**Background**
Builders, farmers and householders need power where there is no mains supply: for saws and pumps on a site, or for a house during an outage. They need a portable gasoline generator that one person can move around a yard and two can lift into a pickup.

**Goals**
- Give 3,000 W without a time limit and 3,500 W for starting motors, at 120/240 V and 60 Hz.
- Give at least 1,300 W at an ordinary 120 V outlet, enough for a circular saw.
- Charge 12 V batteries, with a lead that can't be plugged in reversed.
- Carry at least 14 litres of fuel.
- Let one person move it with a full tank, lifting no more than 200 N.
- Weigh no more than 60 kg dry.
- Stand on a 10 degree slope, facing any way, without tipping.
- Stay where it is put on a hard floor at full load.
- Stop by itself when the engine's oil runs low.

**Constraints**
- Size: 650 mm long, 650 mm wide and 600 mm high at most, over everything that sticks out.
- It works outdoors in dust and damp, in air of up to 40 °C.
- It must take standard NEMA 5-20 and L14-30 plugs.
- Slots in covers over turning or hot parts: 12 mm wide at most, the width of a test finger.
- The exhaust must not throw sparks into dry grass.
- Vapour from the fuel must be caught, not let out into the air.
- Volume: 20,000 a year.
- The maker is a sheet-metal and tube shop. It doesn't build engines or wind coils, so these come in complete.

# The design

**1. What the brief means in newtons, amperes and kilowatts**
3,000 W at 240 V is 12.5 A. With an alternator efficiency of about 80%, the engine must give 3,000 / 0.8 = 3.75 kW, and 4.4 kW for the surge. I take a 196 cc engine of 4.8 kW. The parts add up to an estimated 53 kg, or 520 N. Fuel adds 110 N, so the full set weighs about 630 N.

**2. Two poles, straight on the crankshaft**
Two poles at 3,600 rpm give 60 Hz. Four poles would run at 1,800 rpm, but the same power then needs twice the torque. An engine of about twice the size would add some 14 kg and take the set to 67 kg, over the limit.

The rotor sits on the crankshaft's 1:5 taper, drawn tight by a long M8 bolt. Its other end runs in one sealed 6202 bearing, because the cooling air carries dust. Four M6 bolts clamp the stator between the engine's bell and a die-cast aluminium bracket. Spigots centre it and keep the 0.5 mm air gap.

**3. Fitting engine, muffler and tank into the box**
- *Shaft lengthwise.* Engine and alternator are 519 mm long. Laid across, with a 54 mm tyre and a 14 mm gap on each side, they need 519 + 2 × 68 = 655 mm, which is too wide.
- *Muffler beside the alternator.* Above it, a muffler 124 mm thick would lift the tank by at least 114 mm and the set to 650 mm. Beside it, the shaft has to move 38 mm off centre, which leaves 12 mm between muffler and bracket. The sockets go on the other, cooler side.
- *Tank on top.* A 14 litre tank beside the engine, 500 mm long and 300 mm high, is 93 mm thick and widens the set from 584 to 677 mm. On top, fuel falls to the carburettor with 50 mm of head at the valve's outlet, so no pump is needed.

**4. Where the axle goes**
The axle's place decides both lifting and tipping. The full set's centre of mass is estimated at 290 mm above the ground. To stand on 10 degrees, the axle must be at least 290 × tan 10° = 51 mm ahead of it. To lift with 200 N at the cage's end bar, 274 mm behind it, the axle may be at most 127 mm ahead. I choose 100 mm. An axle at the engine end, 232 mm ahead, would need 630 × 232 / 506 = 289 N.

The wheels are 200 mm across and stand outside the cage on a fixed 16 mm axle of C45. Two rubber-padded feet carry the other end and stop it rolling on level ground.

**5. A cage of two bent loops**
Each side of the cage is one 28 × 1.5 mm tube, bent to a 56 mm radius, with half of each top end bar. Two butt welds close the cage; separate end bars would need four coped joints. If two people carry the full set by its end bars, each bar takes 315 N over 406 mm. That is 32 N·m at the weld, on a section modulus of 785 mm³, or 41 MPa in S235. Pressed rails hold the tank, and two cross members carry the engine, axle and feet.

**6. Keeping the shake out of the frame**
At 3,600 rpm a single-cylinder four-stroke fires 30 times a second. Four soft rubber mounts (40 Shore A) put the unit's own frequencies at an estimated 6 to 21 Hz, below that. But rubber isolates only above √2 times such a frequency, and √2 × 21 is already 30 Hz. The highest one has no margin, so the mounts' stiffness and places must be worked out again before release. The muffler hangs wholly on the engine unit, by the port flange and a stay under an alternator mount's nut, so its pipe bridges nothing that moves. The fuel hose has a loop for the same reason.

**7. Hot gas and sparks**
Gas leaves the inlet pipe through six 10 mm holes (471 mm²) and passes a baffle with fifteen 9 mm holes (954 mm²). Both exceed the pipe's 22 mm bore (380 mm²). A 0.5 mm gauze in the outlet holds back sparks. The tank's floor is only 24 mm above the muffler, so the slotted guard has a roof between them.

**8. Fuel and vapour**
The tank is two drawn halves of 0.8 mm DC01, seam welded. Inside it averages about 490 × 290 × 113 mm; less the rounded corners, that is about 15.6 litres. A quarter turn shuts the valve, and a quarter turn locks the cap. The tank breathes through a carbon canister, which the air cleaner purges.

**9. Outlets**
Two 120 V windings in series feed a two-pole 13 A breaker. The L14-30 socket has both lines and the full 3,000 W. The 5-20 duplex has one line and so half of the 3 kW winding, 1,500 W. The 12 V socket has slots in a V, so a lead fits one way only. The regulator is potted against damp. Low oil trips a unit that earths the ignition.

**Making it, at 20,000 a year**
- Frame tubes: CNC bent, MIG welded, powder coated; one bend radius throughout.
- Rails, cross members, struts, feet, panels, guard: progressive dies; holes clear of the bends.
- Tank halves, filler neck, end cover, muffler ends: drawn, then pierced; large corner radii.
- Muffler shell: rolled and seam welded.
- Rear bracket: die cast with draft, then machined at its fits.
- Axle, hubs, drain boss: turned.
- Cap, fan, strainer, two cases: injection moulded, with draft and even walls.
- Tyres, pads, cushions: compression moulded.
- Bought: engine, wound parts, brushes, bearing, mounts, valve, gauge, canister, spark arrester, electrical fittings, fasteners, wheel chocks.

**Assembly**
1. Weld and coat the frame, tank and muffler.
2. Bolt axle, feet and mounts to the frame.
3. On the bench, fit rotor, stator, bracket, brushes, rectifier and regulator to the engine.
4. Slide this unit in through the cage's open end and lower it onto the mounts.
5. Fit the muffler, mount nuts, guard and end cover.
6. Fit the tank, hose, strainer and cap, then the curved panels and canister.
7. Fit and wire the control panel; pin the wheels on last.

**Check against the brief**

| Target | Verdict |
|---|---|
| 3,000 W, 3,500 W surge | to be tested; the engine has 4.8 kW for the 4.4 needed, but the 13 A breaker must bear 12.5 A without end in 40 °C air, and 14.6 A while a motor starts. Its trip curve must be checked for both, and another breaker chosen if it trips |
| 1,300 W at 120 V | met by the winding's rating, 1,500 W |
| 12 V, can't be reversed | polarity: met by the V slots; charging: to be tested |
| 14 litres | met, about 15.6 |
| 200 N to lift | met by estimate, 630 × 100 / 374 = 168 N |
| 60 kg dry | met by estimate, about 53 kg, which the specification states; to be confirmed by weighing |
| 10 degree slope | tipping: met by estimate, atan(100 / 290) = 19 degrees. With the wheels downhill they need chocks: the feet press down with only 126 N and must hold back 109 N, so a pair of rubber ones, for the downhill side of the wheels, is packed with every set |
| Stays put at full load | to be tested |
| Stops on low oil | to be tested |
| 650 × 650 × 600 mm | met, 590 × 584 × 536 |
| Dust, damp, 40 °C | to be tested |
| NEMA plugs | met, the bought sockets are a 5-20R and an L14-30R |
| Slots of 12 mm | not met round the muffler, where the guard is open; met elsewhere: 11 in the guard, 8 in the engine's bell, 5.5 in the end cover |
| Sparks, vapour | arrester and canister fitted; to be tested |

Weak spots; where no change is named, the buyer must be asked and hasn't answered yet:
- The end bar is a low grip, so the owner stoops. Past about 28 degrees of tilt the set's weight passes over the axle and it drops onto its engine end, where the cage's lower bend stops it at about 35 degrees. Unless the buyer takes this, a folding handle must be added that lets the owner stand upright at less tilt.
- The guard leaves the muffler's ends, its underside and the port flange open, and the outlet faces the lifting end. The set must cool before it is moved. The guard must keep a finger from everything hot but the outlet's mouth, with slots like its own, yet leave the fan's outlets beside the muffler clear and the arrester's screw within reach. The tank's heat must then be tested, as less air will cool the muffler.
- Harder mounts would bring the shake back, so spares must have the hardness finally chosen.
- The guard straps' welds work near their estimated fatigue limit, and the baffle takes the muffler's growth at every start. Both need an endurance test. The straps hold the roof under the tank, so they must first get longer welds, worked out for a clear margin under the closed guard's greater weight.
- The tank must be lifted to take the guard off, and hand room at the curved panels' bolts is tight.

To the buyer: the model that follows still lacks the closed guard and the longer strap welds. Each keeps someone from harm, so both hold up the release, as does the new working-out of the mounts. The wheel chocks are packed loose and aren't drawn.

design.py (build123d, millimetres) builds the pieces and their assembly, and ends with product, the parts list, where each made piece names the folder of its shop programs. Its other words: bodies: what moves as one, the first standing still; joins: how the copies of a body hold; joints: a tree, each at 0 in the pose drawn; holds_by: the pair that keeps a setting, or hand, or load; stops: copies that meet at the end of a range; rolls: how it runs on the floor; cables: drawn only; order: each copy with the way it comes from, and how far; show: about six seconds of the product at work; comes_out: pulls right out; along: threaded on before the wire is fixed; bends: pressed aside as the other moves; carries: the load of its use; yearly: how many are made in a year; spec: the ratings, loads, sizes and flows of such a product. Part 1 of 3:

FILE: design.py
"""Portable petrol generator, 3 kW, 120/240 V 60 Hz, in an open tube frame on two wheels and two feet."""
import math
from functools import cache

from build123d import *


# Frame
TUBE_D, TUBE_WALL, TUBE_R = 28, 1.5, 56
POST_X, POST_Y, POST_H = 281, 203, 406  # centre lines
WHEEL_R = 100
LOW_Z = WHEEL_R  # bottom tubes and axle
RAIL_Z, RAIL_W, RAIL_T = 402, 40, 2
SIDE_RAIL_D, SIDE_LIFT, END_RAIL_D, END_LIFT = 26, 1, 19, 10  # lift: from the tube's axis to the inside of the web
CROSS_W, CROSS_D, CROSS_T, CROSS_LIFT = 64, 22, 2.5, 8
ENGINE_CROSS_X, FOOT_CROSS_X = 80, -162
RAIL_TOP, RAIL_OUT = RAIL_Z + RAIL_W / 2, POST_Y + SIDE_LIFT + RAIL_T
CROSS_UNDER = LOW_Z + CROSS_LIFT
CROSS_TOP = CROSS_UNDER + CROSS_T
BRACKET_T = 2.5
STRUT_W, STRUT_D, STRUT_L, STRUT_T, STRUT_Z = 26, 24, 148, 2, 334
LONG_STRUT_L = STRUT_Z + STRUT_L / 2 - LOW_Z - TUBE_D / 2  # down to the bottom tube
SKIRT_T, SKIRT_L, SKIRT_SWEEP, SKIRT_LIP = 1.5, 532, 68, 8  # the curved panels follow the frame's corners
SKIRT_BOLT_IN, SKIRT_BOLTS = 15, (-210, -70, 70, 210)
VENT_X, VENT_HOLE, VENT_HOSE = 170, 12, 8  # the tank's vent hose passes the far rail in a grommet
CLEAR = {4: 4.5, 5: 5.5, 6: 6.6, 8: 9}  # holes for bolts
CLINCH_HOLE, WIDE_HOLE = 8.7, 8  # wide: for M6 bolts whose nuts lie on two welded pieces

# Wheel kit
AXLE_X, AXLE_D, AXLE_HOLE, JOURNAL_D, AXLE_END, AXLE_BOLT_Y = 93, 16, 17.5, 11.9, 292, 150
WHEEL_Y, TYRE_W, TREADS = 258, 54, 44
RIM_T, RIM_BOLT_R = 2, 27
RIM_LINE = [(39, RIM_T / 2), (47, 9), (50, 21), (61, 23)]
HUB_D, HUB_BORE, HUB_L, BUSH_FLANGE, END_PLAY = 20, 14, 44, 1, 0.4
SHOULDER_Y = WHEEL_Y - HUB_L / 2 - BUSH_FLANGE - END_PLAY
WASHER_Y = WHEEL_Y + HUB_L / 2 + BUSH_FLANGE + END_PLAY
PIN_HOLE, PIN_Y = 3.2, WASHER_Y + 4
FOOT_X, FOOT_Y, FOOT_W, FOOT_B, FOOT_T, FOOT_EAR = -148, 151, 34, 26, 3, 11
PAD_H, PAD_FLOOR, PAD_BUSH, SPACER_D = 15, 6, 5, 10
FOOT_H = CROSS_UNDER - PAD_H
FOOT_BOLTS = (FOOT_W / 2 + FOOT_EAR, -FOOT_W / 2 - FOOT_EAR)

# Engine and alternator; stations are measured from the crankcase face toward the end cover
MOUNT_H, SHAFT_H, ENGINE_FOOT_T = 30, 110, 12
CASE_X, AXIS_Y, AXIS_Z = 30, 38, CROSS_TOP + MOUNT_H + SHAFT_H
ENGINE_MOUNT_X, ENGINE_MOUNTS, REAR_MOUNT_X, REAR_MOUNT = 71, (-96, 66), -166, 62
LEAN = 25
GUIDE_R, GUIDE_CLOCK, PULL = 96, 15, 30  # the starter's rope guide, and the rise of its rope
STATOR_D, STATOR_BORE, AIR_GAP, STACK_FROM, STACK_TO, SPIGOT, WINDING = 160, 95, 0.5, 66, 176, 6, 28
TIE_R, TIE_L, LUG_H, LUG_RIB = 90, 150, 38, 24
TIES = [(sx * TIE_R / math.sqrt(2), sy * TIE_R / math.sqrt(2)) for sx in (-1, 1) for sy in (-1, 1)]
TAPER = [(10, 15), (7, 45)]  # 1:5
FAN_AT, FAN_H, FAN_D, FAN_SEAT, FAN_FLATS, FAN_WALL, FAN_LAND = 17, 18, 140, 28, 24, 2.5, 3
RINGS, RING_D = (199, 209), 34
BEARING_AT, BEARING_D, BEARING_BORE, BEARING_W = 218, 35, 15, 11  # 6202-2RS: the cooling air carries dust and rain past it
REAR_AT, REAR_H, REAR_WALL, REAR_IN, REAR_STOCK = STACK_TO - SPIGOT, 65, 3, 77.5, 0.4
REAR_FOOT_H, REAR_FOOT_T, REAR_FOOT_X, REAR_SEAT_X, REAR_SEAT_Z = 44, 6, 80, 49, 10
REAR_STUD_Z = CASE_X - REAR_AT - REAR_MOUNT_X
BOSS_Z, BOSS_FLOOR, LEAD_IN_CHAMFER = 46, 61, 1  # the bearing floats 2 mm short of the floor
BRUSH_SCREW, RECTIFIER_AT, EARTH_SCREW, LEAD_Z, LEAD_HOLE, LEAD_BORE, GROMMET_LIP = (0, 56), (-50, 0), (-21, 60), 46, 16, 11, 2.5
AIR_HOLE, AIR_HOLES = 32, [(51 * math.cos(math.radians(a)), 51 * math.sin(math.radians(a))) for a in (45, 135, 0, 245, 295)]
BOARD_R, BOARD_EDGE, BOARD_T, BOARD_LIFT, BOARD_SCREWS = 67, -20, 1.6, 7, [(-50, -29), (50, -29), (0, -58)]
BOARD_PADS = {name: (-20 + 4.2 * (k % 3), -24.5 - 4.8 * (k // 3)) for k, name in enumerate(("exciter 1", "field +", "sense 1", "exciter 2", "field -", "sense 2"))}  # three pairs of flying leads, soldered in and potted
TRAY_WALL, TRAY_PLAY, TRAY_SEAT, TRAY_H, TRAY_BOSS, BOARD_HOLE, RESIN_TOP = 1.6, 0.6, 3.8, 12.4, 7.8, 8.2, 11.4
WRAP_T, WRAP_GAP, WRAP_FLAT, WRAP_EAR, WRAP_L, WRAP_SCREWS = 0.6, 8, 2.5, 14, STACK_TO - STACK_FROM - 2 * SPIGOT - 1, (-28, 28)
COVER_D, COVER_H, COVER_T, COVER_SCREWS = 152, 42, 0.8, [(-25, 0), (25, 0)]
VENT_W, VENT_PITCH, VENT_R = 5.5, 11, 64
POST_TOP = REAR_H + COVER_H - COVER_T

# Muffler: an oval of four arcs, drawn in a rhombus
MUFFLER_Y, MUFFLER_Z, MUFFLER_FROM, MUFFLER_TO, MUFFLER_T = -120, 252, -260, 16, 1
RHOMB_W, RHOMB_H, CROWN_R, FLANK_R = 80, 148, 50, 130
SLANT = math.atan(RHOMB_W / RHOMB_H)
OVAL_W, OVAL_H = RHOMB_W - FLANK_R * (1 / math.cos(SLANT) - 1), RHOMB_H - CROWN_R * (1 / math.sin(SLANT) - 1)
LID_H, LID_R, LID_PLAY = 12, 3, 0.1
MUFFLER_X, SHELL_L = (MUFFLER_FROM + MUFFLER_TO) / 2, MUFFLER_TO - MUFFLER_FROM
OUTLET_AT, OUTLET_D, OUTLET_L, OUTLET_PROUD, PIPE_WALL = (0, 38), 28, 70, 8, 1.5
ARRESTER_L, ARRESTER_SCREW, ARRESTER_PILOT = 60, 4.5, 2.3
INLET_AT, PIPE_D, PORT_X = (-13, 49), 25, 48
FLANGE_T, FLANGE_STUD, GASKET_T = 5, 25, 1.5
PIPE_FROM = GASKET_T + 1
PIPE_L, PIPE_HOLE, PIPE_HOLES = PORT_X - PIPE_FROM - MUFFLER_X - MUFFLER_T, 10, (80, 105, 130)  # it ends on the baffle
BAFFLE_HOLE, BAFFLE_HOLES = 9, [(x, y) for x in (-28, -14, 0, 14, 28) for y in (-48, -34, -20)]
STRAP_T, STRAP_B, STRAP_XS = 2, 20, (-246, -10)
STAY_T, STAY_L, STAY_B, STAY_END, STAY_NECK, STAY_H = 2.5, 120, 30, 10, 88, 80  # the cradle ends past the muffler's keel, where the shell is stiff
GUARD_T, GUARD_FROM, GUARD_TO, GUARD_BAND_TO, GUARD_FACE, GUARD_ROOF = 1, -256, 30, 10, -76, 102
ROOF_FROM, ROOF_TO, ROOF_LIP = -14, 72, 8  # the roof shields the tank from the muffler's far flank and the port
GUARD_BAND = -OVAL_W - STRAP_T - GUARD_T / 2
GUARD_BOLT_Z, GUARD_BOLT_Y = -88, -33
ROOF_BOLTS = (GUARD_BOLT_Y, -GUARD_BOLT_Y)  # one on each pad of a strap, so that the roof can't rattle
SLOT_L, SLOT_W, SLOT_X, SLOT_Z, SLOT_PITCH = 112, 11, -112, 4, (122, 22)

# Tank, 15 litres
TANK_L, TANK_W, TANK_R, TANK_T, TANK_UP, TANK_DOWN, TANK_DRAFT, TANK_ROUND, FLOOR_ROUND = 494, 294, 48, 0.8, 58, 55, 4, 22, 16
TANK_RIM, TANK_BOLT, CUSHION_HOLE, CUSHION_H, CUSHION_SQUEEZE = (530, 336), (252, 152), 16, 10, 0.6
TANK_BOLTS = [(sx * TANK_BOLT[0], sy * TANK_BOLT[1]) for sx in (-1, 1) for sy in (-1, 1)]
TANK_SEAT = RAIL_TOP - RAIL_T
TANK_Z = TANK_SEAT + CUSHION_H / 2  # the seam
TANK_TOP = TANK_Z + TANK_UP + TANK_T
RIB_Y, RIB_L, BEAD_H, CHEVRON_X, CHEVRON_ARM, CHEVRON_ANGLE = 78, 420, 2.4, 128, 56, 55
FILLER_X, FILLER_HOLE, FILLER_RISE = 8, 45, 5
NECK_D, NECK_H, NECK_T, NECK_FOOT, NECK_MOUTH, NOTCH_D = 80, 22, 1, 97, 56, 66
NECK_Z = TANK_TOP + FILLER_RISE
CAP_D, CAP_WALL, CAP_UP, CAP_SKIRT, CAP_RIBS = 94, 2.5, 22, 8, 30
SEAL_T, SEAL_SQUEEZE, SEAL_D, SEAL_BORE = 4, 1.3, 76, 55  # closed-cell nitrile foam
LATCH_L, LATCH_W, LATCH_T, LATCH_FLAT, LATCH_SLOPE, DETENT = 61, 24, 0.8, 10, 20, 0.6
CAP_TURN, LUG_AT, LUG_W, LUG_R, LUG_DROP, GUIDE_DROP = 90, 38, 2.6, 31, 6, 13  # a quarter turn from stop to stop
LATCH_DROP = SEAL_T - SEAL_SQUEEZE + NECK_T - DETENT
CAP_Z = NECK_Z + NECK_H + SEAL_T - SEAL_SQUEEZE
STRAINER_D, STRAINER_H, STRAINER_WALL, STRAINER_RIM, STRAINER_TAB, GAUZE_T = 44, 55, 1.8, 51, 16, 0.3
GAUGE_X, GAUGE_PLATE, GAUGE_WINDOW, GAUGE_SCREWS = -176, (36, 78), (20, 42), [(0, -30), (0, 30)]
GAUGE_RING_T, GAUGE_GASKET_T, GAUGE_SQUEEZE, GAUGE_STOP = 5, 2, 0.4, 8
GAUGE_Z = TANK_TOP + GAUGE_GASKET_T - GAUGE_SQUEEZE
BREATHER_AT, BREATHER_HOLE = (114, -59.5), 14
CORD, GROOVE_W, GROOVE_H, VALVE_RING, BREATHER_RING = 1.5, 2.1, 1.2, 11, 15  # O-rings, squeezed 20%
EARTH_TAB_AT = (-174, 100)
DRAIN_AT, DRAIN_D, DRAIN_NECK, DRAIN_H, DRAIN_PROUD = (220, -55), 22, 15, 11, 8
VALVE_Z, VALVE_DROP, HOSE_FROM, HOSE_RUN, BARB_L = TANK_Z - TANK_DOWN - TANK_T - DRAIN_PROUD, 19, 13, 86, 14

# Control panel, on the far side; it ends short of the oil filler
PANEL_X, PANEL_Z, PANEL_L, PANEL_H, PANEL_T, PANEL_LIP = -119, 320, 290, 122, 1.2, 11
PANEL_BOLT = ((PANEL_L - STRUT_W) / 2, 46)
BOX_L, BOX_W, BOX_H, BOX_WALL, WIRE_DEPTH = 210, 114, 58, 2, 55
BOX_SCREWS = [(sx * (BOX_L / 2 + 7), sy * 28) for sx in (-1, 1) for sy in (-1, 1)]
BOX_GROMMET = (PANEL_X - CASE_X + REAR_AT + LEAD_Z, -30)  # in line with the alternator's grommet
WIRE_BEND, HOSE_BEND, CORE_R = 3.5, 5.4, 3.9  # bend radii, in diameters; the circle of the harness's cores
CANISTER_Z, CANISTER_L, CANISTER_BOLT, CANISTER_IN, CANISTER_PORTS, PORT_L = 340, 90, 14, 15, [(-14, -2), (-14, -18)], 10
YOKE, YOKE_L, YOKE_T = [(0, -41.65), (0, 41.65)], 106, 1.2  # NEMA strap: plain holes 83.3 apart
FITTINGS = {  # place, cut-out (diameter, or width and height), depth, fixing holes, terminals
    "Protector": ((-87, 34), 10, 30, [], [(-4, 0), (4, 0)]),
    "DC socket": ((-87, 0), 22, 22, [], [(-5, 0), (5, 0)]),
    "Breaker": ((-47, -25), (32, 22), 38, [(x, y) for x in (-10, 10) for y in (-21, 21)], [(-10, -18), (10, -18), (-10, 18), (10, 18)]),
    "Duplex socket": ((2, 0), (33.4, 67), 32, YOKE, [(12, 16), (-12, 16), (0, -26)]),  # line behind the plain slots, neutral behind the T slots, earth
    "Locking socket": ((50, 0), 40, 32, YOKE, [(-12, 0), (12, 0), (0, 12), (0, -12)]),
    "Voltmeter": ((-47, 29), 34, 24, [(-17, -17), (17, -17)], [(-8, 0), (8, 0)]),
    "Selector": ((87, -10), (13, 19), 14, [], [(0, -6), (0, 0), (0, 6)]),
    "Engine switch": ((87, 28), (22, 30), 20, [], [(0, -8), (0, 8)]),
    "Oil lamp": ((87, -38), 10, 20, [], [(0, -2.5), (0, 2.5)]),
}
SOCKETS = ("Duplex socket", "Locking socket")
EARTH_AT, TAB, DC_SLANT = (-87, -36), 7, 20
BLADE_R, BLADE_SLOT, BLADE_FROM, BLADE_TO, BLADE_KEY = 12.1, 2.6, 25, 65, 4  # NEMA L14-30R

ADD, CUT = Mode.ADD, Mode.SUBTRACT


def rod(d, z0, z1, *places, draft=0, mode=ADD):
    """Cylinders from z0 to z1, d across at z0 and narrowing by the draft."""
    r0, r1 = d / 2, d / 2 - abs(z1 - z0) * math.tan(math.radians(draft))
    with Locations(*[(x, y, (z0 + z1) / 2) for x, y in places or [(0, 0)]]):
        if draft:
            Cone(*((r0, r1) if z1 > z0 else (r1, r0)), abs(z1 - z0), mode=mode)
        else:
            Cylinder(r0, abs(z1 - z0), mode=mode)


def slab(w, h, z0, z1, *places, r=0, draft=0, on=Plane.XY, mode=ADD):
    """Blocks w x h from z0 to z1, with corner radius r and draft."""
    with BuildSketch(on.offset(z0)) as base:
        with Locations(*places or [(0, 0)]):
            RectangleRounded(w, h, r) if r else Rectangle(w, h)
    extrude(base.sketch, abs(z1 - z0), dir=on.z_dir * (z1 - z0), taper=draft, mode=mode)


def spun(points, mode=ADD):
    """A profile of (r, z) turned about z."""
    with BuildSketch(Plane.XZ) as profile:
        Polygon(*points, align=None)
    revolve(profile.sketch, Axis.Z, mode=mode)


def folded(line, t, length, radii=None):
    """Sheet bent along its middle line of (y, z), centred on x; the inside radii are t unless given."""
    with BuildSketch(Plane.YZ) as section:
        with BuildLine():
            FilletPolyline(*line, radius=[r + t / 2 for r in radii or [t] * (len(line) - 2)])
        trace(line_width=t)
    extrude(section.sketch, length / 2, dir=(1, 0, 0), both=True)


def rim(part, z):
    """The edges that lie at height z."""
    return part.edges().filter_by(lambda e: all(abs((e @ u).Z - z) < 1e-4 for u in (0, 0.5, 1)))


def at(origin, z, x=None):
    return Location(Plane(origin, x_dir=x, z_dir=z))


# ---------------------------------------------------------------- Frame
def tube_line():
    return [(-POST_X, POST_Y, POST_H), (-POST_X, 0, POST_H), (-POST_X, 0, 0), (POST_X, 0, 0), (POST_X, 0, POST_H), (POST_X, POST_Y, POST_H)]


def make_frame_tube(hand):
    with BuildPart() as tube:
        with BuildLine() as path:
            FilletPolyline(*tube_line(), radius=TUBE_R)
        with BuildSketch(Plane(tube_line()[0], z_dir=(0, -1, 0))):
            Circle(TUBE_D / 2)
            Circle(TUBE_D / 2 - TUBE_WALL, mode=CUT)
        sweep(path=path.line)
        with Locations(Plane.XZ):
            rod(AXLE_HOLE, -TUBE_D, TUBE_D, (hand * AXLE_X, 0), mode=CUT)
    return tube.part


def channel_line(w, depth, t, lift):
    side, web, edge = (w - t) / 2, lift + t / 2, lift + t - depth
    return [(-side, edge), (-side, web), (side, web), (side, edge)]


SIDE_RAIL_LINE = [(-RAIL_W / 2, SIDE_LIFT + RAIL_T / 2), *channel_line(RAIL_W, SIDE_RAIL_D, RAIL_T, SIDE_LIFT)[2:]]
END_RAIL_LINE = channel_line(RAIL_W, END_RAIL_D, RAIL_T, END_LIFT)
CROSS_LINE = channel_line(CROSS_W, CROSS_D, CROSS_T, CROSS_LIFT)


def coped(line, t, lift, span):
    """A section between two tubes at x = +-span: its web butts on them, its flanges are coped, its bends relieved."""
    folded(line, t, 2 * (span - math.sqrt(TUBE_D ** 2 / 4 - lift ** 2)))
    with Locations(Plane.XZ):
        rod(TUBE_D, -CROSS_W, CROSS_W, (-span, 0), (span, 0), mode=CUT)
    slab(TUBE_D, 2 * CROSS_W, -TUBE_D, 0, (-span, 0), (span, 0), mode=CUT)
    slab(TUBE_D, 3 * t + 1, lift - t - 0.5, TUBE_D, *[(x, y) for x in (-span, span) for y, _ in line[1:-1]], mode=CUT)


def make_side_rail():
    with BuildPart() as rail:
        folded(SIDE_RAIL_LINE, RAIL_T, 2 * POST_X - TUBE_D)
        with Locations(Plane.XZ):
            rod(CLEAR[6], -RAIL_W, 0, *[(x, SIDE_LIFT + RAIL_T - SKIRT_BOLT_IN) for x in SKIRT_BOLTS], mode=CUT)
            rod(VENT_HOLE, -RAIL_W, 0, (-VENT_X, SIDE_LIFT + RAIL_T - SKIRT_BOLT_IN), mode=CUT)
    return rail.part


def make_end_rail():
    with BuildPart() as rail:
        coped(END_RAIL_LINE, RAIL_T, END_LIFT, POST_Y)
        with Locations(Plane.XZ):
            rod(4, 0, RAIL_W, (-POST_Y / 2, 0), (POST_Y / 2, 0), mode=CUT)  # drain holes
    return rail.part


def make_engine_cross_member():
    with BuildPart() as member:
        coped(CROSS_LINE, CROSS_T, CROSS_LIFT, POST_Y)
        rod(CLEAR[8], 0, TUBE_D, *[(AXIS_Y + y, ENGINE_CROSS_X - ENGINE_MOUNT_X) for y in ENGINE_MOUNTS], mode=CUT)
        rod(CLEAR[8], 0, TUBE_D, *[(s * AXLE_BOLT_Y, ENGINE_CROSS_X - AXLE_X) for s in (-1, 1)], mode=CUT)
    return member.part


def make_foot_cross_member():
    with BuildPart() as member:
        coped(CROSS_LINE, CROSS_T, CROSS_LIFT, POST_Y)
        rod(CLEAR[8], 0, TUBE_D, *[(AXIS_Y + s * REAR_MOUNT, FOOT_CROSS_X - REAR_MOUNT_X) for s in (-1, 1)], mode=CUT)
        rod(CLEAR[6], 0, TUBE_D, *[(s * (FOOT_Y + y), FOOT_CROSS_X - FOOT_X) for s in (-1, 1) for y in FOOT_BOLTS], mode=CUT)
    return member.part


def make_tank_bracket():  # laps under both rails round a post
    x, y = POST_X - TANK_BOLT[0], POST_Y - TANK_BOLT[1]
    with BuildPart() as bracket:
        with BuildSketch() as outline:
            Polygon((-13, -13), (x + 6, -13), (x + 6, y - 17), (x - 17, y - 17), (x - 17, y - 3), (-13, y - 3), align=None)
            fillet(outline.vertices(), 5)
            Circle(CLINCH_HOLE / 2, mode=CUT)
        extrude(amount=BRACKET_T / 2, both=True)
    return bracket.part


LONG_STRUT_LINE = [(-STRUT_W / 2, -STRUT_T / 2), ((STRUT_W - STRUT_T) / 2, -STRUT_T / 2), ((STRUT_W - STRUT_T) / 2, -STRUT_D)]
STRUT_LINE = [(TUBE_D / 2 - POST_X - PANEL_X + PANEL_BOLT[0], -STRUT_T / 2), *LONG_STRUT_LINE[1:]]
LONG_STRUT_Z = STRUT_Z + (STRUT_L - LONG_STRUT_L) / 2


def strut_angle(line, length, middle):
    """An upright angle with the holes for the control panel's nuts."""
    folded(line, STRUT_T, length)
    rod(CLINCH_HOLE, -STRUT_T, 0, *[(PANEL_Z - middle + s * PANEL_BOLT[1], 0) for s in (-1, 1)], mode=CUT)


def make_panel_strut():  # welded to the far rail and, along its edge, to the post
    with BuildPart() as strut:
        strut_angle(STRUT_LINE, STRUT_L, STRUT_Z)
    return strut.part


def make_long_panel_strut():  # welded to the far rail and the bottom tube, so that panel and canister can't swing
    with BuildPart() as strut:
        strut_angle(LONG_STRUT_LINE, LONG_STRUT_L, LONG_STRUT_Z)
        with Locations(Plane.XZ):
            rod(CLEAR[6], -STRUT_W, 0, *[(CANISTER_Z - LONG_STRUT_Z + s * CANISTER_BOLT, -CANISTER_IN) for s in (-1, 1)], mode=CUT)
    return strut.part


def skirt_line():
    r, sweep = SKIRT_RADII[1] + SKIRT_T / 2, math.radians(SKIRT_SWEEP)
    reach = r * math.tan(sweep / 2)
    knee = Vector(SKIRT_T / 2, LOW_Z + POST_H - TUBE_R - RAIL_TOP + reach)
    edge = knee + Vector(math.sin(sweep), math.cos(sweep)) * (reach + 7)
    lip = edge + Vector(math.cos(sweep), -math.sin(sweep)) * SKIRT_LIP
    return [(SIDE_RAIL_D, SKIRT_T / 2), (SKIRT_T / 2, SKIRT_T / 2), *[(p.X, p.Y) for p in (knee, edge, lip)]]


SKIRT_RADII = [SKIRT_T, TUBE_R + SIDE_LIFT + RAIL_T - SKIRT_T, SKIRT_T]

def make_curved_panel():
    with BuildPart() as panel:
        folded(skirt_line(), SKIRT_T, SKIRT_L, SKIRT_RADII)
        rod(CLINCH_HOLE, 0, SKIRT_T, *[(x, SKIRT_BOLT_IN) for x in SKIRT_BOLTS], mode=CUT)
        rod(VENT_HOLE, 0, SKIRT_T, (-VENT_X, SKIRT_BOLT_IN), mode=CUT)
    return panel.part


# ---------------------------------------------------------------- Wheel kit
LEG, EAR_Z = (FOOT_W - FOOT_T) / 2, FOOT_H - FOOT_T / 2

FOOT_LINE = [(FOOT_BOLTS[0] + 9, EAR_Z), (LEG, EAR_Z), (LEG, FOOT_T / 2), (-LEG, FOOT_T / 2), (-LEG, EAR_Z), (FOOT_BOLTS[1] - 9, EAR_Z)]


def make_foot():
    with BuildPart() as foot:
        folded(FOOT_LINE, FOOT_T, FOOT_B)
        rod(CLEAR[6], FOOT_H - FOOT_T, FOOT_H, *[(0, y) for y in FOOT_BOLTS], mode=CUT)
        rod(CLEAR[6], 0, FOOT_T, mode=CUT)
    return foot.part


def make_foot_pad():
    with BuildPart() as pad:
        slab(FOOT_B + 2, FOOT_W + 8, 0, -PAD_H, r=4, draft=4)
        rod(17, -PAD_H, -PAD_FLOOR, draft=3, mode=CUT)
        rod(SPACER_D - 0.3, -PAD_H, 0, mode=CUT)
    return pad.part


def make_axle():
    half = [(JOURNAL_D / 2 - 1, AXLE_END), (JOURNAL_D / 2, AXLE_END - 1), (JOURNAL_D / 2, SHOULDER_Y), (AXLE_D / 2, SHOULDER_Y)]
    with BuildPart() as axle:
        spun([(0, AXLE_END), *half, *[(r, -z) for r, z in half[::-1]], (0, -AXLE_END)])
        with Locations(Plane.XZ):
            rod(PIN_HOLE, -AXLE_D, AXLE_D, (0, -PIN_Y), (0, PIN_Y), mode=CUT)
            rod(8, -AXLE_D, AXLE_D, (0, -AXLE_BOLT_Y), (0, AXLE_BOLT_Y), mode=CUT)  # M8
    return axle.part


def rim_dish():
    """The dish as drawn, before its edge is trimmed."""
    (r0, z0), (r1, z1) = RIM_LINE[-2:]
    with BuildPart() as dish:
        with BuildSketch(Plane.XZ):
            with BuildLine():
                FilletPolyline((0, RIM_T / 2), *RIM_LINE[:-1], (3 * r1 - 2 * r0, 3 * z1 - 2 * z0), radius=5)
            trace(line_width=RIM_T)
        revolve(axis=Axis.Z)
    return dish.part


RIM_BOLTS = [(RIM_BOLT_R * math.cos(math.radians(a)), RIM_BOLT_R * math.sin(math.radians(a))) for a in (0, 90, 180, 270)]


def make_rim_disc():
    with BuildPart() as disc:
        add(rim_dish())
        rod(2 * RIM_LINE[-1][0] - 1, 0, TYRE_W, mode=Mode.INTERSECT)
        rod(HUB_D + 0.2, 0, RIM_T, mode=CUT)
        rod(CLEAR[6], 0, RIM_T, *RIM_BOLTS, mode=CUT)
    return disc.part


def tyre_cores(mode=ADD):  # hollow it from the inner side
    with PolarLocations(78, 18):
        rod(19, -TYRE_W / 2, TYRE_W / 2 - 12, draft=1, mode=mode)


def make_tyre():
    seat = [(48.4, 9), (50.9, 19.9), (61, 21.9)]
    with BuildPart() as tyre:
        with BuildSketch(Plane.XZ) as section:
            half = [*seat, (63, TYRE_W / 2 - 2), (78, TYRE_W / 2), (WHEEL_R, TYRE_W / 2 - 2)]
            Polygon(*half, *[(r, -z) for r, z in half[::-1]], align=None)
            fillet(section.vertices().group_by(Axis.X)[-1], 9)
            fillet(section.vertices().filter_by(lambda v: abs(v.X - seat[1][0]) < 0.01), 4)
        revolve(axis=Axis.Z)
        with PolarLocations(WHEEL_R, TREADS):
            Box(8, 4, TYRE_W, mode=CUT)
        tyre_cores(CUT)
    return tyre.part


def make_hub():
    with BuildPart() as hub:
        rod(HUB_D, -HUB_L / 2, HUB_L / 2)
        chamfer(hub.edges().filter_by(GeomType.CIRCLE), 0.5)
        rod(HUB_BORE, -HUB_L / 2, HUB_L / 2, mode=CUT)
    return hub.part


# ---------------------------------------------------------------- Alternator
def make_fan():
    with BuildPart() as fan:
        rod(FAN_D, 0, FAN_WALL)
        for blade in PolarLocations(FAN_D / 2 - 20, 15):
            slab(36, 2.2, 0, FAN_H, draft=1, on=Plane(blade))
        with BuildSketch() as seat:
            Circle(FAN_SEAT / 2 - 0.04)
            Rectangle(FAN_SEAT, FAN_FLATS, mode=Mode.INTERSECT)
        with BuildSketch() as hub:
            Circle(FAN_SEAT / 2 + 3.2)
            Rectangle(2 * FAN_SEAT, FAN_FLATS + 6.4, mode=Mode.INTERSECT)
        extrude(hub.sketch, FAN_H, taper=1)
        extrude(seat.sketch, FAN_LAND, mode=CUT)
        extrude(Pos(0, 0, FAN_LAND) * seat.sketch, FAN_H - FAN_LAND, taper=-0.6, mode=CUT)
    return fan.part


WRAP_R, WRAP_BEND, WRAP_LEAN = (STATOR_D + WRAP_T) / 2, 1.5 * WRAP_T, math.radians(WRAP_GAP / 2)  # middle line
WRAP_EAR_X = (WRAP_R + WRAP_BEND) * math.sin(WRAP_LEAN) - WRAP_FLAT * math.cos(WRAP_LEAN) - WRAP_BEND + WRAP_T / 2
WRAP_EAR_Y = -(WRAP_R + WRAP_BEND) * math.cos(WRAP_LEAN) - WRAP_FLAT * math.sin(WRAP_LEAN) - WRAP_EAR / 2


def make_stator_cover():  # a band whose two ears, underneath, are screwed together
    with BuildPart() as cover:
        with BuildSketch():
            with BuildLine():
                ring = CenterArc((0, 0), WRAP_R, WRAP_GAP / 2 - 90, 360 - WRAP_GAP)
                for end, side in ((0, -1), (1, 1)):
                    flat = Line(ring @ end, ring @ end + ring % end * side * WRAP_FLAT)
                    knee = JernArc(flat @ 1, flat % 1, WRAP_BEND, side * (WRAP_GAP / 2 - 90))
                    Line(knee @ 1, knee @ 1 + knee % 1 * WRAP_EAR)
            trace(line_width=WRAP_T)
        extrude(amount=WRAP_L / 2, both=True)
        with Locations(Plane.YZ):
            rod(CLEAR[4], -WRAP_EAR, WRAP_EAR, *[(WRAP_EAR_Y, z) for z in WRAP_SCREWS], mode=CUT)
    return cover.part


def rear_room():
    """The inside of the rear bracket as cast."""
    bore, floor, wall = BEARING_D / 2 - REAR_STOCK, REAR_H - REAR_WALL, REAR_IN - 1.4
    with BuildPart() as room:
        with BuildSketch(Plane.XZ) as section:
            Polygon((0, 0), (STATOR_D / 2 - REAR_STOCK, 0), (STATOR_D / 2 - REAR_STOCK - 0.2, SPIGOT - REAR_STOCK), (REAR_IN, SPIGOT - REAR_STOCK), (wall, floor),
                    (bore + 5.2, floor), (bore + 4.7, BOSS_Z), (bore + 0.2, BOSS_Z), (bore - 0.1, BOSS_FLOOR - REAR_STOCK), (0, BOSS_FLOOR - REAR_STOCK), align=None)
            fillet(section.vertices().group_by(Axis.Y)[-1], 1.5)
        revolve(axis=Axis.Z)
        rod(10, floor, floor - 10, BRUSH_SCREW, RECTIFIER_AT, EARTH_SCREW, draft=2, mode=CUT)
    return room.part


def rear_casting():
    out, floor, sole = REAR_IN + REAR_WALL, REAR_H - REAR_WALL, -SHAFT_H
    with BuildPart() as casting:
        spun([(0, 0), (out + 3.3, 0), (out + 3, 9), (out - 0.2, 13), (out - 1.4, REAR_H - 2), (out - 3.4, REAR_H), (0, REAR_H)])
        for lug in PolarLocations(TIE_R - 4, 4, 45):
            slab(24, 16, 0, LUG_H, r=7.9, draft=1, on=Plane(lug))
            slab(10, LUG_RIB, 0, floor, (-8, 0), r=2, draft=1, on=Plane(lug))  # a flat rib takes the lug's moment to the floor
        slab(2 * REAR_FOOT_X, REAR_FOOT_T + 2.2, 0, REAR_FOOT_H, (0, sole + REAR_FOOT_T / 2), draft=1)
        slab(5, 44, 0, REAR_FOOT_H, (-42, sole + 25), (42, sole + 25), draft=1)
        rod(10.6, floor, POST_TOP, *COVER_SCREWS, draft=1)
        rod(9, floor, REAR_H + BOARD_LIFT, *BOARD_SCREWS, draft=2)
        add(rear_room(), mode=CUT)
        rod(8.1, LUG_H, 0, *TIES, draft=1.2, mode=CUT)
        rod(30, REAR_H, BOSS_FLOOR - 1, draft=4, mode=CUT)
        slab(22, 25, REAR_H, floor, (0, 37), r=3, draft=4, mode=CUT)  # for the brushes
        rod(AIR_HOLE, REAR_H, floor, *AIR_HOLES, draft=4, mode=CUT)
    return casting.part


COVER_TAP, PILOT = 12, 3
REAR_TAPS = [(5, COVER_TAP, POST_TOP, COVER_SCREWS), (4, BOARD_LIFT + REAR_WALL, REAR_H + BOARD_LIFT, BOARD_SCREWS), (5, 10 + REAR_WALL, REAR_H, [BRUSH_SCREW, RECTIFIER_AT, EARTH_SCREW])]  # thread, depth, face, places


def make_rear_bracket():
    with BuildPart() as bracket:
        add(rear_casting())
        rod(STATOR_D + 0.04, 0, SPIGOT, mode=CUT)
        rod(BEARING_D + 0.01, BOSS_Z, BOSS_FLOOR, mode=CUT)
        for d, mouth in ((STATOR_D, 0), (BEARING_D, BOSS_Z)):
            rod(d + 2 * LEAD_IN_CHAMFER, mouth, mouth + 2 * LEAD_IN_CHAMFER, draft=45, mode=CUT)
        slab(3 * REAR_FOOT_X, 4, 0, REAR_H, (0, -SHAFT_H - 2), mode=CUT)
        slab(50, 10, REAR_SEAT_Z, REAR_H, *[(s * (REAR_SEAT_X + 25), REAR_FOOT_T + 5 - SHAFT_H) for s in (-1, 1)], r=4.99, mode=CUT)
        with Locations(Plane.XZ):
            rod(CLEAR[8], SHAFT_H - REAR_FOOT_T - 1, SHAFT_H, (-REAR_MOUNT, REAR_STUD_Z), (REAR_MOUNT, REAR_STUD_Z), mode=CUT)
            rod(LEAD_HOLE, -REAR_IN - 6, 6 - REAR_IN, (0, LEAD_Z), mode=CUT)
        for d, depth, face, places in REAR_TAPS:
            rod(d, face - depth, face, *places, mode=CUT)
        rod(4.2, POST_TOP - COVER_TAP - PILOT, POST_TOP, *COVER_SCREWS, mode=CUT)
    return bracket.part


def vent_slots():
    """The two end centres of each slot in the end cover."""
    rows = [(k * VENT_PITCH, {0: 38, 1: 15}.get(abs(k), 7)) for k in range(-5, 6)]
    return [((s * x, y), (s * round(math.sqrt(VENT_R ** 2 - y ** 2) - VENT_W / 2), y)) for y, x in rows for s in (-1, 1)]


def cover_form(skin):
    with BuildPart() as form:
        rod(COVER_D - 2 * (COVER_T - skin), -5, COVER_H - COVER_T + skin)
        fillet(rim(form, COVER_H - COVER_T + skin), 7 + skin)
        rod(20, COVER_H - COVER_T + skin, COVER_H - COVER_T + skin + 1.5, draft=60)
    return form.part


def make_end_cover():
    with BuildPart() as cover:
        add(cover_form(COVER_T))
        add(cover_form(0), mode=CUT)
        split(bisect_by=Plane.XY.offset(0.3))  # it stands on the posts, clear of the bracket's face
        with BuildSketch():
            for a, b in vent_slots():
                SlotCenterPoint(((a[0] + b[0]) / 2, a[1]), b, VENT_W)
        extrude(amount=COVER_H, mode=CUT)
        rod(CLEAR[5], 0, COVER_H, *COVER_SCREWS, mode=CUT)
    return cover.part


def board_form(grow, z0, z1, draft=0):
    """The regulator's outline, a segment of a circle, widening upward by the draft."""
    with BuildPart() as form:
        rod(2 * (BOARD_R + grow), z0, z1, draft=-draft)
        slab(3 * BOARD_R, 2 * BOARD_R, z0, z1, (0, BOARD_EDGE + grow - BOARD_R), draft=-draft, mode=Mode.INTERSECT)
    return form.part


def make_regulator_board():
    with BuildPart() as board:
        add(board_form(0, 0, BOARD_T))
        rod(BOARD_HOLE, 0, BOARD_T, *BOARD_SCREWS, mode=CUT)
        rod(1.6, 0, BOARD_T, *BOARD_PADS.values(), mode=CUT)
    return board.part


def tray_room():
    with BuildPart() as room:
        add(board_form(TRAY_PLAY, TRAY_WALL, TRAY_H, 1))
        rod(BOARD_HOLE + 2, TRAY_WALL, TRAY_SEAT, *BOARD_SCREWS, draft=1, mode=CUT)  # the board lies on these
        rod(TRAY_BOSS, TRAY_WALL, TRAY_H, *BOARD_SCREWS, draft=0.6, mode=CUT)
    return room.part


def make_regulator_case():  # an open tray in which the board is potted; its screws stay outside the resin
    with BuildPart() as case:
        add(board_form(TRAY_PLAY + TRAY_WALL, 0, TRAY_H, 1))
        add(tray_room(), mode=CUT)
        rod(CLEAR[4], 0, TRAY_H, *BOARD_SCREWS, draft=0.5, mode=CUT)
    return case.part


def make_regulator_resin():  # the leads, the trimmer's screw and the top of the large capacitor stand out of it
    with BuildPart() as resin:
        add(tray_room())
        split(bisect_by=Plane.XY.offset(RESIN_TOP), keep=Keep.BOTTOM)
        add(Pos(0, 0, TRAY_SEAT) * board_form(0, 0, BOARD_T), mode=CUT)
    return resin.part


# ---------------------------------------------------------------- Exhaust
def oval(grow):
    with BuildSketch() as outline:
        Polygon((RHOMB_W, 0), (0, RHOMB_H), (-RHOMB_W, 0), (0, -RHOMB_H), align=None)
        fillet(outline.vertices().filter_by(lambda v: abs(v.X) < 1), CROWN_R)
        fillet(outline.vertices().filter_by(lambda v: abs(v.Y) < 1), FLANK_R)
        offset(amount=grow)
    return outline.sketch


def make_muffler_shell():
    with BuildPart() as shell:
        extrude(oval(0), SHELL_L / 2, both=True)
        extrude(oval(-MUFFLER_T), SHELL_L / 2, both=True, mode=CUT)
    return shell.part


def lid_form(skin):
    with BuildPart() as form:
        extrude(Pos(0, 0, skin - MUFFLER_T) * oval(skin - 2 * MUFFLER_T - LID_PLAY), -2 * LID_H)
        fillet(rim(form, skin - MUFFLER_T), LID_R + skin)
    return form.part


OUTLET_END = (OUTLET_D + 0.2, [OUTLET_AT])
INLET_END = (PIPE_D + 0.2, [INLET_AT])
BAFFLE = (BAFFLE_HOLE, BAFFLE_HOLES)


def make_muffler_lid(hole, places):
    """A shallow cup that fits into the shell."""
    with BuildPart() as lid:
        add(lid_form(MUFFLER_T))
        add(lid_form(0), mode=CUT)
        split(bisect_by=Plane.XY.offset(-LID_H))
        rod(hole, -MUFFLER_T, 0, *places, mode=CUT)
    return lid.part


def make_sleeve(d, bore, length):
    with BuildPart() as sleeve:
        rod(d, 0, length)
        rod(bore, 0, length, mode=CUT)
    return sleeve.part


def make_exhaust_pipe():  # welded into the end cup and onto the baffle, it lets the gas out through cross holes
    with BuildPart() as pipe:
        add(make_sleeve(PIPE_D, PIPE_D - 2 * PIPE_WALL, PIPE_L))
        with Locations(Plane.YZ):
            rod(PIPE_HOLE, -PIPE_D, PIPE_D, *[(0, z) for z in PIPE_HOLES], mode=CUT)
    return pipe.part


def make_outlet_pipe():
    with BuildPart() as pipe:
        add(make_sleeve(OUTLET_D, OUTLET_D - 2 * PIPE_WALL, OUTLET_L))
        with Locations(Plane.YZ):
            rod(ARRESTER_PILOT, -OUTLET_D, 0, (0, OUTLET_L - ARRESTER_SCREW), mode=CUT)  # for the spark arrester's screw
    return pipe.part


STUDS = [(0, -FLANGE_STUD), (0, FLANGE_STUD)]


def port_outline():
    with BuildSketch() as outline:
        Polygon((21, 0), (0, 70), (-21, 0), (0, -70), align=None)
        fillet(outline.vertices().filter_by(lambda v: abs(v.X) < 1), 13)
        fillet(outline.vertices().filter_by(lambda v: abs(v.Y) < 1), 20)
    return outline.sketch


def make_port_plate(t, bore):  # the exhaust flange and its gasket
    with BuildPart() as plate:
        extrude(port_outline(), t)
        rod(bore, 0, t, mode=CUT)
        rod(CLEAR[8], 0, t, *STUDS, mode=CUT)
    return plate.part


STRAP_SIDE, STRAP_TOP, STRAP_END = -OVAL_W - STRAP_T / 2, OVAL_H + STRAP_T / 2, GUARD_ROOF - (GUARD_T + STRAP_T) / 2
STRAP_LINE = [(STRAP_SIDE, GUARD_BOLT_Z - 12), (STRAP_SIDE, 66), (GUARD_BOLT_Y - 10, STRAP_END), (GUARD_BOLT_Y + 10, STRAP_END), (-12, STRAP_TOP), (12, STRAP_TOP), (23, STRAP_END), (46, STRAP_END)]


def make_guard_strap():  # welded to the muffler's flank and crown; the guard's roof is bolted to both its pads
    with BuildPart() as strap:
        folded(STRAP_LINE, STRAP_T, STRAP_B)
        rod(CLINCH_HOLE, OVAL_H, GUARD_ROOF, *[(0, y) for y in ROOF_BOLTS], mode=CUT)
        with Locations(Plane.XZ):
            rod(CLINCH_HOLE, 0, -GUARD_FACE, (0, GUARD_BOLT_Z), mode=CUT)
    return strap.part


STAY_STUD = STAY_L / 2 - STAY_END
STAY_Y, STAY_Z = AXIS_Y - REAR_MOUNT - STAY_STUD, AXIS_Z - SHAFT_H + REAR_FOOT_T
STAY_LINE = [(STAY_B / 2, STAY_T / 2), (-STAY_B / 2, STAY_T / 2), (-STAY_B / 2, STAY_H)]


def make_muffler_stay():  # a cradle, welded on edge round the muffler's belly; its fork slides under the nut of an alternator mount
    neck = STAY_NECK - STAY_L / 2
    with BuildPart() as stay:
        folded(STAY_LINE, STAY_T, STAY_L)
        slab(STAY_L, 4 * STAY_T, 0, STAY_H, (neck + STAY_L / 2, -STAY_B / 2), mode=CUT)
        with BuildSketch(Plane.XZ):
            Polygon((neck, 5 * STAY_T), (neck, STAY_H), (neck - 4, STAY_H), align=None)
            add(Pos(MUFFLER_Y - STAY_Y, MUFFLER_Z - STAY_Z) * oval(0))
        extrude(amount=STAY_B, both=True, mode=CUT)
        with BuildSketch():
            SlotCenterPoint((STAY_STUD, -STAY_B / 2), (STAY_STUD, 0), CLEAR[8])
        extrude(amount=STAY_T, mode=CUT)
    return stay.part


GUARD_X, GUARD_L = (GUARD_FROM + PORT_X) / 2, PORT_X - GUARD_FROM
GUARD_LINE = [(GUARD_BAND, -112), (GUARD_BAND, -76), (GUARD_FACE, -68), (GUARD_FACE, 76), (-68, 90), (-44, GUARD_ROOF), (ROOF_TO, GUARD_ROOF), (ROOF_TO + ROOF_LIP, GUARD_ROOF - ROOF_LIP)]


def make_muffler_guard():
    with BuildPart() as guard:
        folded(GUARD_LINE, GUARD_T, GUARD_L)
        slab(2 * (PORT_X - GUARD_TO), 2 * OVAL_H, GUARD_LINE[0][1], GUARD_ROOF + GUARD_T, (GUARD_L / 2, ROOF_FROM - OVAL_H), r=4, mode=CUT)
        with BuildSketch(Plane.XZ):
            with Locations((SLOT_X - GUARD_X, SLOT_Z)):
                with GridLocations(*SLOT_PITCH, 2, 6):
                    SlotOverall(SLOT_L, SLOT_W)
            with Locations(*[(x - GUARD_X, GUARD_BOLT_Z) for x in STRAP_XS]):
                Circle(WIDE_HOLE / 2)
            with Locations((GUARD_TO - GUARD_X, GUARD_LINE[0][1])):
                Polygon((0, 30), (GUARD_BAND_TO - GUARD_TO, 0), (0, 0), align=None)
        extrude(amount=GUARD_T - GUARD_FACE, dir=(0, -1, 0), mode=CUT)
        rod(WIDE_HOLE, OVAL_H, GUARD_ROOF + GUARD_T, *[(x - GUARD_X, y) for x in STRAP_XS for y in ROOF_BOLTS], mode=CUT)
    return guard.part

# ---------------------------------------------------------------- Tank
def tank_form(depth, skin, beads=False):
    """All that lies under one face of a tank half: the inner face with skin 0, the outer with skin TANK_T."""
    with BuildPart() as form:
        slab(TANK_RIM[0] + 60, TANK_RIM[1] + 60, -10, skin)
        slab(TANK_L + 2 * skin, TANK_W + 2 * skin, skin, depth + skin, r=TANK_R + skin, draft=TANK_DRAFT)
        fillet(rim(form, depth + skin), (TANK_ROUND if beads else FLOOR_ROUND) + skin)
        fillet(rim(form, skin).filter_by(lambda e: abs(e.center().X) < TANK_RIM[0] / 2 and abs(e.center().Y) < TANK_RIM[1] / 2), 6 - skin)
        if beads:
            top = depth + skin
            rod(NECK_FOOT + 24, top, top + FILLER_RISE, (FILLER_X, 0), draft=62)
            slab(RIB_L, 14, top, top + BEAD_H, (0, -RIB_Y), (0, RIB_Y), r=6.9, draft=58)
            for turn in (0, 180):
                for angle in (-CHEVRON_ANGLE, CHEVRON_ANGLE):
                    arm = Plane(Pos(FILLER_X, 0) * Rot(0, 0, turn) * Pos(-CHEVRON_X, 0) * Rot(0, 0, angle))
                    slab(CHEVRON_ARM + 12, 12, top, top + BEAD_H, (CHEVRON_ARM / 2 - 1, 0), r=5.9, draft=58, on=arm)
    return form.part

def tank_half(depth, beads):
    add(tank_form(depth, TANK_T, beads))
    add(tank_form(depth, 0, beads), mode=CUT)
    slab(*TANK_RIM, 0, 2 * depth, r=12, mode=Mode.INTERSECT)
    rod(CUSHION_HOLE, 0, TANK_T, *TANK_BOLTS, mode=CUT)


def make_tank_top():
    with BuildPart() as top:
        tank_half(TANK_UP, True)
        rod(FILLER_HOLE, 0, 2 * TANK_UP, (FILLER_X, 0), mode=CUT)
        rod(BREATHER_HOLE, 0, 2 * TANK_UP, BREATHER_AT, mode=CUT)
        with Locations((GAUGE_X, 0)):
            rod(CLEAR[5], 0, 2 * TANK_UP, *GAUGE_SCREWS, mode=CUT)
        slab(*GAUGE_WINDOW, 0, 2 * TANK_UP, (GAUGE_X, 0), r=6, mode=CUT)
    return top.part


def make_tank_bottom():
    with BuildPart() as bottom:
        tank_half(TANK_DOWN, False)
        rod(DRAIN_NECK + 0.2, 0, 2 * TANK_DOWN, (DRAIN_AT[0], -DRAIN_AT[1]), mode=CUT)
    return bottom.part


def neck_form(skin):
    with BuildPart() as form:
        with BuildSketch(Plane.XZ) as section:
            r, top = NECK_D / 2 - NECK_T + skin, NECK_H - NECK_T + skin
            Polygon((0, -10), (NECK_D, -10), (NECK_D, skin), (r, skin), (r, top), (0, top), align=None)
            fillet(section.vertices().sort_by_distance((r, skin))[0], 4.2 - skin)
            fillet(section.vertices().sort_by_distance((r, top))[0], 2.2 + skin)
        revolve(axis=Axis.Z)
    return form.part


def neck_mouth():
    """The bayonet: two wide notches, whose ends stop the cap's lugs, and two narrow ones, into which the latch clicks when shut"""
    with BuildSketch() as mouth:
        with PolarLocations(0, 2, LUG_AT):
            Rectangle(NOTCH_D, NOTCH_D, align=Align.MIN)
        for stop in (LUG_AT, LUG_AT + CAP_TURN):
            Rectangle(NOTCH_D, LUG_W + 0.2, rotation=stop)
        Rectangle(NOTCH_D, LATCH_FLAT + 2 * DETENT / math.tan(math.radians(LATCH_SLOPE)) + LATCH_T * math.tan(math.radians(LATCH_SLOPE / 2)))
        Circle(NECK_MOUTH / 2)
        Circle(NOTCH_D / 2 - 0.1, mode=Mode.INTERSECT)
    return mouth.sketch


def make_filler_neck():
    with BuildPart() as neck:
        add(neck_form(NECK_T))
        add(neck_form(0), mode=CUT)
        rod(NECK_FOOT, 0, NECK_H, mode=Mode.INTERSECT)
        extrude(neck_mouth(), NECK_H, mode=CUT)
    return neck.part


def cap_room():
    with BuildPart() as room:
        rod(CAP_D - 2 * CAP_WALL, -CAP_SKIRT, CAP_UP - CAP_WALL, draft=2)
        fillet(rim(room, CAP_UP - CAP_WALL), 1.5)
    return room.part


def make_filler_cap():
    roof = CAP_UP - CAP_WALL
    with BuildPart() as cap:
        rod(CAP_D, -CAP_SKIRT, CAP_UP, draft=2)
        fillet(rim(cap, CAP_UP), 4)
        with PolarLocations(CAP_D / 2 - 0.6, CAP_RIBS):
            rod(3.8, -CAP_SKIRT, CAP_UP - 4, draft=1.5)
        add(cap_room(), mode=CUT)
        spun([(33.2, roof), (33.5, 0), (36.2, 0), (36.5, roof)])  # bears on the seal
        spun([(24.2, roof), (24.5, -GUIDE_DROP), (25, -GUIDE_DROP), (SEAL_BORE / 2 - 0.1, -LUG_DROP - 1), (SEAL_BORE / 2 + 0.15, roof)])  # finds the mouth before the latch lands
        for lug in PolarLocations(LUG_R - 2.5, 2, LUG_AT):  # stops
            slab(5, LUG_W, -LUG_DROP, roof, draft=-0.5, on=Plane(lug))
        slab(SEAL_D - 10, LATCH_W + 0.4, -LATCH_DROP, -GUIDE_DROP, draft=-0.5, mode=CUT)  # keys the latch
        rod(9, roof, -LATCH_DROP, draft=0.6)
        rod(3.4, -LATCH_DROP, roof, draft=0.3, mode=CUT)
    return cap.part


def make_cap_seal():
    with BuildPart() as seal:
        add(make_sleeve(SEAL_D, SEAL_BORE - 1.6, SEAL_T))
        slab(2 * LUG_R + 0.6, LUG_W + 0.6, 0, SEAL_T, on=Plane(Rot(0, 0, LUG_AT)), mode=CUT)
    return seal.part


LATCH_RAMP, LATCH_RADII = (LATCH_W - 0.4 - LATCH_FLAT) / 2 * math.tan(math.radians(LATCH_SLOPE)), [4 * LATCH_T] * 2
LATCH_LINE = [(y, -LATCH_T / 2 - drop) for y, drop in ((0.2 - LATCH_W / 2, LATCH_RAMP), (-LATCH_FLAT / 2, 0), (LATCH_FLAT / 2, 0), (LATCH_W / 2 - 0.2, LATCH_RAMP))]


def make_cap_latch():  # a leaf spring: its slopes ride under the neck's lip and draw the seal tight, then its crest rises into a notch
    with BuildPart() as latch:
        folded(LATCH_LINE, LATCH_T, LATCH_L, LATCH_RADII)
        with BuildSketch() as outline:
            Rectangle(LATCH_L, LATCH_W)
            chamfer(outline.vertices(), 3)
        extrude(amount=-LUG_DROP, mode=Mode.INTERSECT)
        rod(CLEAR[4], -LATCH_T, 0, mode=CUT)
    return latch.part


def strainer_room(skin=0):
    with BuildPart() as room:
        rod(STRAINER_D - 2 * (STRAINER_WALL - skin), STRAINER_WALL, STRAINER_WALL - STRAINER_H - skin, draft=2)
    return room.part


def make_strainer_gauze():
    with BuildPart() as gauze:
        add(strainer_room(GAUZE_T))
        add(strainer_room(), mode=CUT)
        split(bisect_by=Plane.XY.offset(-2), keep=Keep.BOTTOM)
    return gauze.part


def make_strainer():  # a cage of six ribs, moulded onto the gauze, through which the tank's air leaves; two tabs lift it out
    with BuildPart() as strainer:
        for rib in PolarLocations(0, 3, 0, 180):
            slab(STRAINER_D + 2, 4, 0, -STRAINER_H, draft=0.6, on=Plane(rib))
        rod(STRAINER_D + 2, 0, -8)
        rod(STRAINER_D, 0, -STRAINER_H, draft=2, mode=Mode.INTERSECT)
        rod(STRAINER_RIM, 0, STRAINER_WALL)
        chamfer(rim(strainer, STRAINER_WALL), 0.7)
        slab(STRAINER_WALL, 12, STRAINER_WALL, STRAINER_TAB, *[(s * (STRAINER_D / 2 - 0.6), 0) for s in (-1, 1)], draft=0.6)
        add(strainer_room(), mode=CUT)
        add(make_strainer_gauze(), mode=CUT)
    return strainer.part


def make_tank_cushion():  # one above and one below the tank's seam
    with BuildPart() as cushion:
        rod(CUSHION_HOLE + 6, TANK_T, CUSHION_H / 2 + CUSHION_SQUEEZE)
        rod(CUSHION_HOLE - 0.2, 0, TANK_T)
        rod(SPACER_D - 0.3, 0, CUSHION_H, mode=CUT)
    return cushion.part


def make_gauge_plate(t, hole=None):  # the tapped ring inside the tank and the gasket on it
    with BuildPart() as plate:
        slab(*GAUGE_PLATE, 0, t, r=8)
        slab(*GAUGE_WINDOW, 0, t, r=6, mode=CUT)
        if hole:
            rod(hole, 0, t, *GAUGE_SCREWS, mode=CUT)
    return plate.part


def make_drain_boss():
    with BuildPart() as boss:
        rod(DRAIN_D, 0, DRAIN_PROUD)
        rod(DRAIN_NECK, 0, DRAIN_H)
        rod(10, 0, DRAIN_H, mode=CUT)  # M10 x 1.25 for the fuel valve
    return boss.part


# ---------------------------------------------------------------- Control panel
PANEL_EDGE = (PANEL_H - PANEL_T) / 2
PANEL_LINE = [(-PANEL_EDGE, -PANEL_LIP), (-PANEL_EDGE, -PANEL_T / 2), (PANEL_EDGE, -PANEL_T / 2), (PANEL_EDGE, -PANEL_LIP)]
PANEL_BOLTS = [(sx * PANEL_BOLT[0], sy * PANEL_BOLT[1]) for sx in (-1, 1) for sy in (-1, 1)]


def cutout(name, z0, z1, place=(0, 0), play=0, mode=ADD):
    size = FITTINGS[name][1]
    if isinstance(size, tuple):
        slab(size[0] + play, size[1] + play, z0, z1, place, r=1, mode=mode)
    else:
        rod(size + play, z0, z1, place, mode=mode)


def fixings(*names):
    return [(FITTINGS[n][0][0] + x, FITTINGS[n][0][1] + y) for n in names for x, y in FITTINGS[n][3]]


def make_control_panel():
    with BuildPart() as panel:
        folded(PANEL_LINE, PANEL_T, PANEL_L)
        slab(2 * STRUT_W + 4, 7, -PANEL_LIP, 0, *[(sx * PANEL_L / 2, sy * PANEL_H / 2) for sx in (-1, 1) for sy in (-1, 1)], mode=CUT)
        for name, (place, *_) in FITTINGS.items():
            cutout(name, -PANEL_T, 0, place, 0.2, CUT)
        rod(CLEAR[4], -PANEL_T, 0, *fixings(*FITTINGS), *BOX_SCREWS, mode=CUT)
        rod(WIDE_HOLE, -PANEL_T, 0, *PANEL_BOLTS, mode=CUT)
        rod(CLEAR[6], -PANEL_T, 0, EARTH_AT, mode=CUT)
    return panel.part


def case_room():
    with BuildPart() as room:
        slab(BOX_L - 2 * BOX_WALL, BOX_W - 2 * BOX_WALL, 0, BOX_H - BOX_WALL, r=6, draft=1.5)
        fillet(rim(room, BOX_H - BOX_WALL), 2)
    return room.part


def make_panel_case():
    with BuildPart() as case:
        slab(BOX_L, BOX_W, 0, BOX_H, r=8, draft=1.5)
        fillet(rim(case, BOX_H), 4)
        rod(8.4, 0, 14, *BOX_SCREWS, draft=1)
        slab(8, 2.2, 0, 13, *[(math.copysign(BOX_L / 2 + 2, x), y) for x, y in BOX_SCREWS], draft=1)
        add(case_room(), mode=CUT)
        rod(2.7, 0, 14, *BOX_SCREWS, draft=-0.5, mode=CUT)
        rod(LEAD_HOLE, BOX_H - BOX_WALL, BOX_H, BOX_GROMMET, mode=CUT)
    return case.part


# ---------------------------------------------------------------- Bought: the engine, about its crankshaft at the crankcase face
CYLINDER = Plane((66, 0, 0), x_dir=(1, 0, 0), z_dir=(0, -math.cos(math.radians(LEAN)), math.sin(math.radians(LEAN))))
